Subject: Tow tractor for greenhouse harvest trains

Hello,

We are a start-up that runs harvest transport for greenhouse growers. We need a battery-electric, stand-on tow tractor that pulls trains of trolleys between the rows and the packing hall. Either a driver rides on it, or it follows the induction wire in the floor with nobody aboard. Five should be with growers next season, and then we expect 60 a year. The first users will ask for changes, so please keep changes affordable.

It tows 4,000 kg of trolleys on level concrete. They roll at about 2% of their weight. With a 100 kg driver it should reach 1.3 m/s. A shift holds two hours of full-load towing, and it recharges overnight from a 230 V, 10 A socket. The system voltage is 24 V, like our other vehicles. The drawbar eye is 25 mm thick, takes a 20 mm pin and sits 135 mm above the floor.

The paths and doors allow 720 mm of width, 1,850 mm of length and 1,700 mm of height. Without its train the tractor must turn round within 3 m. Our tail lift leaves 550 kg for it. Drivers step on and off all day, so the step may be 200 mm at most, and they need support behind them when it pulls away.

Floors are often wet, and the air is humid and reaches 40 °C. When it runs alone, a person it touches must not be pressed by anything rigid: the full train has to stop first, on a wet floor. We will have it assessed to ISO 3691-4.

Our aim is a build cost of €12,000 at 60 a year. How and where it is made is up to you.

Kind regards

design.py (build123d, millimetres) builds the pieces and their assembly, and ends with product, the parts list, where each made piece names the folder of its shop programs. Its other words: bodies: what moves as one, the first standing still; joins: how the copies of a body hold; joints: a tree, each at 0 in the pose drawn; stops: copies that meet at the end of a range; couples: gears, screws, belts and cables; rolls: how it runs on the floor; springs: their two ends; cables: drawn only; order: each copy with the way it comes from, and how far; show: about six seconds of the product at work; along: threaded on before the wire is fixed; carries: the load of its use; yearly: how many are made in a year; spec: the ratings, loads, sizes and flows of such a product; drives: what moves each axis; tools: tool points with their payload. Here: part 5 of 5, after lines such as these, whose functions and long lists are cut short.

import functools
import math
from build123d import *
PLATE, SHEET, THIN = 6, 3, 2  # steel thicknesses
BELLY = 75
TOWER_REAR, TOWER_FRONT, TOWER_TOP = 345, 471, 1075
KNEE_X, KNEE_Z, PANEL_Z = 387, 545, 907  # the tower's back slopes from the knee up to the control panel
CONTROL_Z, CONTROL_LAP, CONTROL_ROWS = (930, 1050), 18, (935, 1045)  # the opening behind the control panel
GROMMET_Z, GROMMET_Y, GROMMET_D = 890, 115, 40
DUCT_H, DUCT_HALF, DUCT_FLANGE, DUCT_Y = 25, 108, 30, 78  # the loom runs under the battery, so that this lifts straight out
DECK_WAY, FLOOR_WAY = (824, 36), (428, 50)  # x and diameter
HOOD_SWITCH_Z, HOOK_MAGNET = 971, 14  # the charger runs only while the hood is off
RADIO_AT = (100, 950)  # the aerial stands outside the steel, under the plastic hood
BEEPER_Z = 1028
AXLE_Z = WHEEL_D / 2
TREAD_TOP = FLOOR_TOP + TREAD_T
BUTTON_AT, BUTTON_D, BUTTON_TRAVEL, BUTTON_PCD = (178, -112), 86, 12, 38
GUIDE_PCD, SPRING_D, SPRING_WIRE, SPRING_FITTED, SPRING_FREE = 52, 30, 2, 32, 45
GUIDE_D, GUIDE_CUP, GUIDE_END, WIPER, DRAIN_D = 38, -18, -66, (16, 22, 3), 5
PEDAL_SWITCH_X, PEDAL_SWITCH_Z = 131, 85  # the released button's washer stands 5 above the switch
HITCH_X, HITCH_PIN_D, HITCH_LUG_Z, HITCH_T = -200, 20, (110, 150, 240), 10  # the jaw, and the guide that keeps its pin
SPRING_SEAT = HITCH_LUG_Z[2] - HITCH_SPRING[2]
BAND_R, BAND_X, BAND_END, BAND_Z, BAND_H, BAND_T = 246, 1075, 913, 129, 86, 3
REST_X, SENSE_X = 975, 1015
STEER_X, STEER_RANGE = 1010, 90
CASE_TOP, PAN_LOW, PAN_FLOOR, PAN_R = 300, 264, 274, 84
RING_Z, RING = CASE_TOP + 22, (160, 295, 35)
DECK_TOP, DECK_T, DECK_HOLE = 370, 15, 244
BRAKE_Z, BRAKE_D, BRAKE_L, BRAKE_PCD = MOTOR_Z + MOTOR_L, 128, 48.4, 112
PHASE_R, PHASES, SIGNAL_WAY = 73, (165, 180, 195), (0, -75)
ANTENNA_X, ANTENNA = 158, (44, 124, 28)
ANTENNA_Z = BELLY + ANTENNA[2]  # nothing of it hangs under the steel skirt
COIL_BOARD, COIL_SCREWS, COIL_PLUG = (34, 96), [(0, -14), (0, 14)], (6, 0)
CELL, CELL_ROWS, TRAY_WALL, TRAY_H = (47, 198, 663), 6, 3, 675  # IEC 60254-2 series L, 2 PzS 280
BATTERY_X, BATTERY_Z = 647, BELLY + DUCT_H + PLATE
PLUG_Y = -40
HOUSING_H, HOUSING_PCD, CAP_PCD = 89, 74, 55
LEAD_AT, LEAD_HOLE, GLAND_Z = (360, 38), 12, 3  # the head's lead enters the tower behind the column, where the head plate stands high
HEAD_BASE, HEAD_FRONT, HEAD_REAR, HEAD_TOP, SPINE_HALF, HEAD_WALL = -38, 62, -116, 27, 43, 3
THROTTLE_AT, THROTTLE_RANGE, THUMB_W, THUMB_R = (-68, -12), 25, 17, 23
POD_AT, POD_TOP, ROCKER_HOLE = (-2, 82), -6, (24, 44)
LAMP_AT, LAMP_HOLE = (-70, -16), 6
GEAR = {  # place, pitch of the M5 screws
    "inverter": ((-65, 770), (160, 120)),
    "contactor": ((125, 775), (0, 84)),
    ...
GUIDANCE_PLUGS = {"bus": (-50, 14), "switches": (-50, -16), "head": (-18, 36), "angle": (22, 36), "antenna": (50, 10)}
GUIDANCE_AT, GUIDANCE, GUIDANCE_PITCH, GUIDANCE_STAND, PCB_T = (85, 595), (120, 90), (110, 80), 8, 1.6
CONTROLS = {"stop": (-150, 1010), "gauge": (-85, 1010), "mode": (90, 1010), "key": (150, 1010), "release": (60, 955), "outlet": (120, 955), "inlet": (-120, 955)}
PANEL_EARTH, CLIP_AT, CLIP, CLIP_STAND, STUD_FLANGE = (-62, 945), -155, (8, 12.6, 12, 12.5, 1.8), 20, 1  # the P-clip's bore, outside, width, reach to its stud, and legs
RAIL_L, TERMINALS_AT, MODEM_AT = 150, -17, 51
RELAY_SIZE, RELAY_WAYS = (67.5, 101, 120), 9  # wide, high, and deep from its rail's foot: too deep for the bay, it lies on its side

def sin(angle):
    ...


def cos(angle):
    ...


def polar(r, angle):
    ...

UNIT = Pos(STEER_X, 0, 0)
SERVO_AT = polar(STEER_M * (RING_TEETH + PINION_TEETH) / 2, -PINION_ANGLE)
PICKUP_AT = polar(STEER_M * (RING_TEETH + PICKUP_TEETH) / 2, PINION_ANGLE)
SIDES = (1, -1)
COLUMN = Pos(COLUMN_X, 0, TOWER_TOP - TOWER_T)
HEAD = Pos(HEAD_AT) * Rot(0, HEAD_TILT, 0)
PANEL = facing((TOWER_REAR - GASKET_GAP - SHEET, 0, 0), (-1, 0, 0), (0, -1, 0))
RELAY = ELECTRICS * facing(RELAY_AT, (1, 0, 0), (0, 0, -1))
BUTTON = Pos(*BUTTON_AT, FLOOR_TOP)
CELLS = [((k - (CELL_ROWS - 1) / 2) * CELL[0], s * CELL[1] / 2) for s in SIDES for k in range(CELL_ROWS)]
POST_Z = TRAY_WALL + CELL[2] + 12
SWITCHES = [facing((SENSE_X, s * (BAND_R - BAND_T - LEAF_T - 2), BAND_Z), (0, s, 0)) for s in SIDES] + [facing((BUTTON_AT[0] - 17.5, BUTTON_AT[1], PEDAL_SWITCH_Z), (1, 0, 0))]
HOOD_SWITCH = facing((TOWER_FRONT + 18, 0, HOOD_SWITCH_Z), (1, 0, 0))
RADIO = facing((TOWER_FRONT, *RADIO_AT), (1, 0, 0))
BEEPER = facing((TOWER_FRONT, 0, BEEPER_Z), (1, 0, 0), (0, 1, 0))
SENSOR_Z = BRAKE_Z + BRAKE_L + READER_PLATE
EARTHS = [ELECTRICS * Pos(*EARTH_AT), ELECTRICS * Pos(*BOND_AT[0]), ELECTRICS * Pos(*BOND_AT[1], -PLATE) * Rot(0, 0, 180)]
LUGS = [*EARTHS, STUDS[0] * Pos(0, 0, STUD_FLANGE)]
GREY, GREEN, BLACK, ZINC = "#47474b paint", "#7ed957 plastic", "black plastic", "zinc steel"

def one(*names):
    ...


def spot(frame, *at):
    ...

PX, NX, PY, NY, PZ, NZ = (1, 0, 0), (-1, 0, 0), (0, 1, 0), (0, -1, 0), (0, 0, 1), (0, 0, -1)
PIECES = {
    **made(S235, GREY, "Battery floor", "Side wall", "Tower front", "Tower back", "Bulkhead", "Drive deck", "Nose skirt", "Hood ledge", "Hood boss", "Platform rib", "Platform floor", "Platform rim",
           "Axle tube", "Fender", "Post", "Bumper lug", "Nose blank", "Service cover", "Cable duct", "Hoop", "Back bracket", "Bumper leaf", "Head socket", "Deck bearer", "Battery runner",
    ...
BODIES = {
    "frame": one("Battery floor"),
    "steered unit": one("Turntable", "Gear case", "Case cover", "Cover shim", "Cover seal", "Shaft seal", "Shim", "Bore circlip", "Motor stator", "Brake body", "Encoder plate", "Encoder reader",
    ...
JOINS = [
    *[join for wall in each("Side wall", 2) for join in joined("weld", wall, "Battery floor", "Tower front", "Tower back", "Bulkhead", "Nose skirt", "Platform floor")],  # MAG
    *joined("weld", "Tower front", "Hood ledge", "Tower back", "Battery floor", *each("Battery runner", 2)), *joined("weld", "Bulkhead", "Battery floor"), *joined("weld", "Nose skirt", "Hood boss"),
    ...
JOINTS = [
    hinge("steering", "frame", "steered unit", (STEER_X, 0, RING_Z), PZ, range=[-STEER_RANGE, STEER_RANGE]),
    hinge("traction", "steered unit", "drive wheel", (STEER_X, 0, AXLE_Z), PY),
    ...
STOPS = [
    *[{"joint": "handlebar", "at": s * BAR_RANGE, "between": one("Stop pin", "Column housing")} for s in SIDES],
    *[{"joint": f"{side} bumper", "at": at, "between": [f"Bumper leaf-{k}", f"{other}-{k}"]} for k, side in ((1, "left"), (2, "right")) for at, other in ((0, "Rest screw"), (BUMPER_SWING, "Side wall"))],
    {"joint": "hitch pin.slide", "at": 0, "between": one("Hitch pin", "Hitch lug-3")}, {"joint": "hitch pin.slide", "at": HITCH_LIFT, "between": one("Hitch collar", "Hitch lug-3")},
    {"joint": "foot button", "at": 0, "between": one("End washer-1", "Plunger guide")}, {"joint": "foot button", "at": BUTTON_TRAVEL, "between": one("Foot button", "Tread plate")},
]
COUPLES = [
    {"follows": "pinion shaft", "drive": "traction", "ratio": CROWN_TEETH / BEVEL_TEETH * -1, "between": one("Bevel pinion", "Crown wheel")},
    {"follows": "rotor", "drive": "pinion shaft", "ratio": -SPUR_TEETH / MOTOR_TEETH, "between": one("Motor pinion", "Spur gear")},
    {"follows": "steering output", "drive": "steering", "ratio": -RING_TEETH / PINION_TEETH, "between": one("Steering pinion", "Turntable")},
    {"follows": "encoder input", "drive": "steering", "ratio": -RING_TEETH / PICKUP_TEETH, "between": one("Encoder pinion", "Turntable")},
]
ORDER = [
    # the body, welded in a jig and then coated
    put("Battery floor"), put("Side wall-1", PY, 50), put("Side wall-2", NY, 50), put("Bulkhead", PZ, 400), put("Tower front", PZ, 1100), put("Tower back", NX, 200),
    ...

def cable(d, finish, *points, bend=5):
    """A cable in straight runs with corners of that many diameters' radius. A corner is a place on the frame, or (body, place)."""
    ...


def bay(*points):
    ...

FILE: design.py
def terminal(name, across, up, high, rise=14):
    """Off a terminal of a unit on the electrical plate, and a little toward the cover."""
    a, b = GEAR[name][0]
    return bay((a + across, b + up, high), (a + across, b + up, high + rise))


def board_plug(name):
    a, b = (u + v for u, v in zip(GUIDANCE_AT, GUIDANCE_PLUGS[name]))
    return bay((a, b, GUIDANCE_STAND + PCB_T + 9), (a, b, 40))


def rail_terminal(across, up, high):
    return terminal("rail", across, up, high, 20)


def fused(across, row=1):
    return rail_terminal(TERMINALS_AT + across, 22 * row, 28)


def modem(across, row=1):
    return rail_terminal(MODEM_AT + across, 34 * row, 40)


def relay(way, row=1):
    """Out of the safety relay's top or bottom, counted from the cover toward the plate."""
    wide, high, deep = RELAY_SIZE
    return [spot(RELAY, (way - (RELAY_WAYS - 1) / 2) * wide / RELAY_WAYS, row * (high / 2 + rise), deep - 30) for rise in (0, 22)]


def control(name):
    """Off the back of a panel device's contact block."""
    return [spot(PANEL, *CONTROLS[name], -SHEET - z) for z in (42, 52)]


def earth_lead(k):
    return [spot(LUGS[k], -x, 0, 3.2) for x in (17, 30)]


def behind_panel(*points):
    """Across, up, and the depth behind the control panel's back."""
    return [spot(PANEL, a, b, -SHEET - depth) for a, b, depth in points]


def steered(*points):
    return [("steered unit", spot(UNIT, *p)) for p in points]


def on_head(*points):
    return [("handlebar", spot(HEAD, *p)) for p in points]


def under_battery(s, across, layer, start=None):
    """From that height down through the deck, along the duct and up into the tower: on the left or the right, in the lower layer or the upper."""
    y, inset = s * DUCT_Y + across, (-4, 6)[layer]
    front, rear, z = DECK_WAY[0] - inset, FLOOR_WAY[0] - 4 + inset, BELLY + DUCT_H / 2 + inset - 0.5
    return [(front, y, start)] * bool(start) + [(front, y, z), (rear, y, z), (rear, y, BATTERY_Z + 65)]


def battery_lead(s, finish, *end):
    post, z = (BATTERY_X + CELLS[0][0], s * (CELL[1] / 2 - 60), BATTERY_Z + POST_Z), GROMMET_Z + 13 * s
    x = TOWER_FRONT + 12
    return [cable(9, finish, post, (*post[:2], post[2] + 15), (post[0] + 10, post[1] - 50, z - 45), (post[0] + 15, PLUG_Y - 80, z - 15), (x + 45, PLUG_Y - 125, z), (x, PLUG_Y - 100, z), (x, PLUG_Y - 70, z)),
            cable(9, finish, (x, PLUG_Y + 70, z), (x, PLUG_Y + 88, z), *[(u, GROMMET_Y, GROMMET_Z + 6 * s) for u in (x + 9, x - 58)], *end)]


def bumper_lead(s):
    return cable(3.5, BLACK, spot(SWITCHES[s < 0], 0, 0, -44), (SENSE_X - 14, s * 186, BAND_Z + 8), (900, s * 198, 150), (DECK_WAY[0], s * 175, 110), *under_battery(s, 9 * s, 1),
                 *bay((-135 + 3 * s, 200, 20), (-135 + 3 * s, 376, 14)), *relay(7 + (s > 0), -1)[::-1], bend=3)


RED, ORANGE, PALE = "red plastic", "orange plastic", "grey plastic"
ENCODER_TOP, SERVO_TOP = (STEER_X + PICKUP_AT[0], PICKUP_AT[1], DECK_TOP + 60), (STEER_X + SERVO_AT[0], SERVO_AT[1], DECK_TOP + 235)
ARCH_Z = 750  # the steered unit's leads arch over to the deck, with slack for full lock
# Rails: 24 V, 180 A peak, from the battery by its plug, the 150 A fuse and the main contactor (25 mm2); 24 V from ahead of the contactor by one 40 A branch fuse to the steering controller, and by the other
#   to the charger and the fused terminals (6 mm2); 24 V, 5 A for the controls, from the fused terminals by the key switch; 5 V, 0.5 A from the guidance board, which takes 9 to 36 V; 230 V, 4 A from the
#   mains inlet to the charger, by a lead that is clipped to the panel. The inlet's earth has one lead to the panel's stud and one to the plate, which is bonded to the body.
# Traction motor, 80 A and 170 A peak: inverter U, V, W. Motor encoder: the inverter's encoder input, and from there the safety relay. Brake, 1.3 A, and contactor coil: the inverter's outputs, each through
#   two contacts of the safety relay; the motor's temperature sensor shares these cables. Steering motor, 15 A and 30 A peak, and steering encoder: the steering controller.
# Safety relay: stop button, both bumper switches, foot switch, mode selector, release button, the charger's drive interlock and the guidance board's 24 V heartbeat. It drops contactor and brake at once,
#   and the steering's torque 3 s later. With nobody on the foot button the tractor runs only on the wire, at 0.15 m/s, and the relay trips at 0.17 m/s. From there the 4,000 kg train stops on a wet floor
#   in 71 mm (11 to open a switch, 17 in the 0.1 s until the brake grips, 43 at 0.34 m/s2), of the 78 that the bumper has at the nose's corners.
# Release button: while it is held in manual mode, the relay mutes the bumper and allows reverse alone, under 0.17 m/s, so that the tractor backs off what it has met. Without power, the brake's lever frees the wheel.
# With the driver on the button the guidance board allows 1 m/s on the wire and 1.5 m/s by hand, falling to 0.5 m/s from 45 degrees of lock, at ramps of 0.5 m/s2.
# Antenna, angle sensor and throttle (two channels each), rockers, ready lamp, mode selector and beeper: the guidance board, which commands both drives and the modem by CAN. Aerial: the modem.
# Hood switch: the charger's enable input, so that the cells gas only in the open. Gauge and outlet: the fused terminals.
# Signal leads are threaded with ferruled ends, and then screwed into their plugs.
# The runs are tied into looms; the ties and the crimped lugs of the heavy leads are not drawn
CABLES = [
    *battery_lead(1, RED, *bay((-50, 895, 50), (40, 850, 68)), *terminal("fuse", 0, 28, 40)[::-1]),
    *battery_lead(-1, BLACK, *bay((-80, 868, 70), (-48, 842, 84)), *terminal("inverter", 28, 45, 66)[::-1]),
    cable(9, RED, *terminal("fuse", 0, -28, 40), *bay((95, 752, 84)), *terminal("contactor", 12, 15, 68)[::-1]),
    cable(9, RED, *terminal("contactor", -12, 15, 68), *bay((85, 812, 92), (20, 818, 92)), *terminal("inverter", 56, 45, 66)[::-1]),
    *[cable(9, ORANGE, *steered((*polar(PHASE_R, a), BRAKE_Z + 5), (*polar(PHASE_R, a), BRAKE_Z + 120)), (STEER_X - 95, 35 + 2 * across, ARCH_Z + 10), *under_battery(1, across, 0, ARCH_Z),
            *bay((-160 - across, 270, 42), (-160 - across, 660, 42), (-156 - across, 740, 82), (post - 72, 785, 92)), *terminal("inverter", post, 45, 66)[::-1], bend=3)
      for a, post, across in zip(PHASES, (-56, -28, 0), (9.3, 0, -9.3))],
    cable(4.5, PALE, *steered((-BRAKE_D / 2 * cos(40), -BRAKE_D / 2 * sin(40), BRAKE_Z + 32), (-62, -52, BRAKE_Z + 52), (-45, -35, 660)), (STEER_X - 90, -50, ARCH_Z), *under_battery(-1, 2, 0, ARCH_Z),
          *bay((140, 240, 30), (140, 376, 30)), *relay(5, -1)[::-1]),  # brake and motor temperature
    cable(4.5, PALE, *steered((50, 0, SENSOR_Z + 5), (60, 0, SENSOR_Z + 8), (66, 0, SENSOR_Z + 40), (10, 0, 690)), (STEER_X - 90, -40, ARCH_Z), *under_battery(-1, 8, 0, ARCH_Z),
          *bay((152, 240, 22), (160, 390, 22), (160, 540, 22), (150, 640, 58), (-15, 650, 66)), *terminal("inverter", 25, -50, 50)[::-1]),  # motor encoder
    cable(4.5, BLACK, *steered((ANTENNA_X + COIL_PLUG[0], 0, ANTENNA_Z - 9), (ANTENNA_X + COIL_PLUG[0], 0, ANTENNA_Z + 25), (157, -62, 200), (60, -80, 245), (*SIGNAL_WAY, CASE_TOP - 30),
                               (*SIGNAL_WAY, RING_Z + RING[2] + 20), (*SIGNAL_WAY, SENSOR_Z), (-15, -45, 680)), (STEER_X - 90, -60, ARCH_Z - 8), *under_battery(-1, 0, 1, ARCH_Z - 10),
          *bay((160, 240, 30), (165, 570, 40)), *board_plug("antenna")[::-1], bend=3),
    cable(8, ORANGE, SERVO_TOP, (*SERVO_TOP[:2], SERVO_TOP[2] + 70), *under_battery(-1, -7, 0, SERVO_TOP[2] + 70), *bay((-186, 215, 28), (-186, 630, 28), (-145, 640, 62)),
          *terminal("servo amplifier", -30, 35, 45)[::-1], bend=3),
    cable(6, PALE, ENCODER_TOP, (*ENCODER_TOP[:2], ENCODER_TOP[2] + 50), *under_battery(1, 0, 1, ENCODER_TOP[2] + 50), *bay((-180, 250, 52), (-180, 580, 52), (-145, 610, 60)),
          *terminal("servo amplifier", -30, 5, 45)[::-1], bend=3),
    *[bumper_lead(s) for s in SIDES],
    cable(3.5, BLACK, spot(SWITCHES[2], 0, 0, -44), (100, BUTTON_AT[1] - 18, PEDAL_SWITCH_Z), (130, BUTTON_AT[1] - 45, AXLE_Z), (300, BUTTON_AT[1] - 15, AXLE_Z),
          (KNEE_X - 25, -DUCT_Y, BELLY + 14), *[(FLOOR_WAY[0] - 13, -DUCT_Y, z) for z in (BELLY + 14, BATTERY_Z + 65)], *bay((146, 240, 24), (146, 378, 22)), *relay(6, -1)[::-1], bend=3),  # foot switch
    cable(6, BLACK, *on_head((HEAD_FRONT - 10, 0, GLAND_Z), (HEAD_FRONT + 42, 0, GLAND_Z), (HEAD_FRONT + 42, 0, GLAND_Z - 42)), (445, 0, 1084), (447, 80, 1084), (405, 80, 1085), (405, LEAD_AT[1], 1092), (*LEAD_AT, TOWER_TOP + 22),
          (*LEAD_AT, CONTROL_Z[0] + 20), *bay((20, 880, 70), (36, 700, 62)), *board_plug("head")[::-1], bend=3.2),  # its bow beside the column is the slack for full lock
    cable(3, BLACK, *on_head((THROTTLE_AT[0] + 20, 0, THROTTLE_AT[1]), (0, 0, -5), (HEAD_FRONT - 10, 0, GLAND_Z))),
    *[cable(3, BLACK, *on_head((POD_AT[0], s * (POD_AT[1] - ROCKER_HOLE[1] / 2), POD_TOP - 11), (POD_AT[0], s * 34, POD_TOP - 11), (25, s * 8, -5), (HEAD_FRONT - 10, 0, GLAND_Z))) for s in SIDES],
    cable(2, BLACK, *on_head((LAMP_AT[0] + 2.5, LAMP_AT[1], HEAD_TOP - 8), (-30, LAMP_AT[1], HEAD_TOP - 8), (25, 0, GLAND_Z), (HEAD_FRONT - 10, 0, GLAND_Z))),
    cable(4, PALE, *[spot(COLUMN, 0, 0, -HOUSING_H - SHEET - z) for z in (14, 30)], *bay((70, 900, 55), (86, 760, 50), (100, 690, 45)), *board_plug("angle")[::-1]),
    cable(4, BLACK, spot(BEEPER, 0, 0, -14), (TOWER_FRONT - 22, 12, BEEPER_Z - 12), (TOWER_FRONT - 21, 20, 960), *bay((25, 880, 20), (28, 700, 20), (10, 610, 40)), *board_plug("switches")[::-1]),
    cable(4, BLACK, *control("mode"), *bay((95, 950, 40), (172, 860, 25), (174, 560, 35), (70, 545, 45)), *board_plug("switches")[::-1]),
    cable(4, BLACK, *control("mode"), *bay((88, 950, 34), (166, 860, 16), (168, 526, 30)), *relay(5)[::-1]),
    cable(4, BLACK, *control("release"), *bay((80, 915, 40), (160, 860, 22), (162, 531, 22)), *relay(6)[::-1]),
    cable(6, "yellow plastic", *control("stop"), *bay((-175, 950, 35), (-200, 860, 20), (-200, 523, 15)), *relay(7)[::-1]),
    cable(5, BLACK, *control("key"), *bay((175, 950, 35), (198, 860, 20), (198, 530, 22), (125, 515, 56)), *fused(36)[::-1]),
    cable(4, BLACK, *control("gauge"), *bay((-110, 960, 30), (-172, 870, 15), (-172, 536, 15), (15, 532, 48)), *fused(-36)[::-1]),
    cable(6, BLACK, *control("outlet"), *bay((150, 905, 35), (190, 850, 14), (190, 535, 14), (100, 520, 50)), *fused(20)[::-1]),
    cable(8, "blue plastic", *behind_panel(*[(a, CONTROLS["inlet"][1], STUD_FLANGE + CLIP_STAND + CLIP[1] / 2) for a in (CONTROLS["inlet"][0] - 10, CLIP_AT - 42)]), *bay((-198, 850, 50), (-198, 400, 40), (-165, 315, 30), (-125, 305, 30), (-110, 305, 30)), bend=3.2),
    cable(3, "green plastic", *control("inlet"), *bay((-156, 912, 46), (-192, 850, 56), (-192, 420, 48), (-185, 392, 12)), *earth_lead(0)[::-1]),
    cable(3, "green plastic", control("inlet")[0], *behind_panel((*CONTROLS["inlet"], 60), (PANEL_EARTH[0] - 30, PANEL_EARTH[1], 60)), *earth_lead(3)[::-1]),  # the panel's earth
    cable(3, "green plastic", *earth_lead(1), *bay((-95, 235, 16)), spot(EARTHS[2], -35, 0, 12), *earth_lead(2)[::-1]),  # bond
    cable(4.5, RED, *terminal("fuse", 0, -28, 40), *bay((62, 720, 62)), *terminal("branch fuses", -22, 12, 36)[::-1]),
    cable(4.5, RED, *terminal("fuse", 0, -28, 40), *bay((88, 718, 64)), *terminal("branch fuses", 22, 12, 36)[::-1]),
    *[cable(4.5, finish, *bay((110, 305 + up, 30), (125, 305 + up, 30), (170 + up, 360, 45), (170 + up, 630, 60), (110, 660, 76)), *end[::-1])
      for finish, up, end in ((RED, -4, terminal("branch fuses", -22, -12, 36)), (BLACK, 4, terminal("inverter", 28, 45, 66)))],  # charger
    cable(4.5, RED, *terminal("branch fuses", -22, -12, 36), *bay((66, 620, 58)), *fused(4)[::-1]),
    cable(4.5, BLACK, *terminal("inverter", 28, 45, 66), *bay((4, 740, 76), (4, 620, 55)), *fused(-4)[::-1]),
    cable(4.5, RED, *terminal("branch fuses", 22, -12, 36), *bay((20, 660, 70)), *terminal("servo amplifier", 36, 35, 45)[::-1]),
    cable(4.5, BLACK, *terminal("inverter", 28, 45, 66), *bay((-52, 760, 80), (-67, 680, 68)), *terminal("servo amplifier", 8, 35, 45)[::-1]),
    cable(4, BLACK, *terminal("contactor", 0, -22, 52), *bay((110, 700, 66), (15, 545, 60)), *relay(1)[::-1]),  # coil
    cable(6, PALE, *terminal("inverter", -20, -50, 50), *bay((-70, 680, 66), (-25, 600, 60)), *relay(2)[::-1]),  # enable, coil and brake outputs
    cable(4, PALE, *terminal("inverter", 25, -50, 50), *bay((-36, 680, 70), (-18, 600, 66)), *relay(0)[::-1]),  # speed
    cable(4, BLACK, *terminal("servo amplifier", -10, -35, 45), *bay((-85, 535, 58)), *relay(3)[::-1]),  # steering's torque off
    cable(4, BLACK, *board_plug("switches"), *bay((10, 535, 42)), *relay(4)[::-1]),  # heartbeat, and the driver's presence
    cable(4, BLACK, *bay((-110, 348, 30), (-136, 348, 30), (-136, 377, 44)), *relay(3, -1)[::-1], bend=3),  # drive interlock
    cable(3.5, BLACK, spot(HOOD_SWITCH, 0, 0, -44), *bay((-8, HOOD_SWITCH_Z - 4, 26), (-60, 935, 24), (-166, 900, 8), (-178, 420, 22), (-172, 345, 20), (-125, 335, 20), (-110, 335, 20)), bend=3),
    cable(3, BLACK, spot(RADIO, 0, 0, -14), *bay((-RADIO_AT[0], RADIO_AT[1], 24), (100, 915, 16), (182, 860, 10), (182, 560, 10), (165, 515, 60)), *modem(13)[::-1]),  # aerial
    *[cable(4, BLACK, *fused(across, -1), *bay(middle), *end[::-1]) for across, middle, end in ((-36, (15, 380, 52), relay(2, -1)), (20, (106, 396, 62), modem(-5, -1)))],  # supply of relay and modem
    cable(5, BLACK, *fused(12), *bay((60, 540, 52)), *board_plug("bus")[::-1]),
    *[cable(4, "violet plastic", *a, *bay(middle), *b[::-1]) for a, middle, b in (  # CAN
        (terminal("inverter", 0, -50, 50), (-75, 670, 70), terminal("servo amplifier", 0, 5, 45)), (terminal("servo amplifier", 30, 5, 45), (-10, 607, 64), board_plug("bus")),
        (board_plug("bus"), (90, 545, 62), modem(-5)))],
    cable(9, "clear", *[(BATTERY_X + x, y, BATTERY_Z + TRAY_WALL + CELL[2] + 36) for x, y in CELLS[:CELL_ROWS] + CELLS[:CELL_ROWS - 1:-1]]),  # filling hose
]

product = {
    "name": "Stand-on greenhouse tow tractor with wire guidance",
    "yearly": 60,
    "pieces": PIECES,
    "bodies": BODIES,
    "joins": JOINS,
    "joints": JOINTS,
    "stops": STOPS,
    "couples": COUPLES,
    "drives": [
        {"joint": "traction", "by": one("Motor stator", "Motor rotor"), "rated": 115, "peak": 240, "speed": 700, "brake": True},  # 4.8 and 10 N m x 25.6 x 0.94
        {"joint": "steering", "by": one("Steering motor", "Steering motor shaft"), "rated": 150, "peak": 300, "speed": 60},  # 40 and 60 N m x 5.5 x 0.95, held lower by the controller
    ],
    "rolls": {"along": PX, "wheels": [["traction", "Drive tyre-1"], ["left wheel", "Rear tyre-1"], ["right wheel", "Rear tyre-2"]], "driven_by": "traction"},
    "springs": [{"copy": "Button spring-1", "from": ["frame", spot(BUTTON, 0, 0, GUIDE_CUP)], "to": ["foot button", spot(BUTTON, 0, 0, GUIDE_CUP + SPRING_FITTED)]},
                {"copy": "Hitch spring-1", "from": ["hitch pin", [HITCH_X, 0, SPRING_SEAT]], "to": ["frame", [HITCH_X, 0, HITCH_LUG_Z[2]]]},
                {"copy": "Bumper band-1", "from": ["left leaf", [BAND_END, BAND_R, BAND_Z]], "to": ["right leaf", [BAND_END, -BAND_R, BAND_Z]]}],
    "tools": [{"on": "Tread plate-1", "at": [100, 0, TREAD_TOP], "payload_kg": 100}],  # the driver; the 4,000 kg train rolls on its own wheels
    "carries": [{"on": ["Tread plate-1"], "newtons": 1200}],
    "cables": CABLES,
    "order": ORDER,
    "show": [
        {"move": {"foot button": BUTTON_TRAVEL, "throttle": 20}, "seconds": 0.5},
        {"move": {"traction": 360}, "seconds": 1.5},
        {"move": {"traction": 540, "steering": 45, "handlebar": 30}, "seconds": 1.2},
        {"move": {"traction": 760, "steering": -50, "handlebar": -33}, "seconds": 1.6},
        {"move": {"traction": 940, "steering": 0, "handlebar": 0}, "seconds": 1.2},
        {"move": {"foot button": 0, "throttle": 0}, "seconds": 0.5},
    ],
    "spec": {
        "grams": 500000,
        "size": [1677, 648, 1535], "volts": 24, "watts": 1800,
        "loads": [{"on": "Hitch pin-1", "newtons": 1920, "way": NX, "at": [HITCH_X, 0, 135]}, {"on": "Back pad-1", "newtons": 300, "way": NX}, {"joint": "traction", "newton_metres": 240},
                  {"on": "Left loop-1", "newtons": 300, "way": NZ, "at": spot(HEAD, THROTTLE_AT[0], 120, THROTTLE_AT[1] + 12)}, {"joint": "handlebar", "newton_metres": 60}],
    },
}
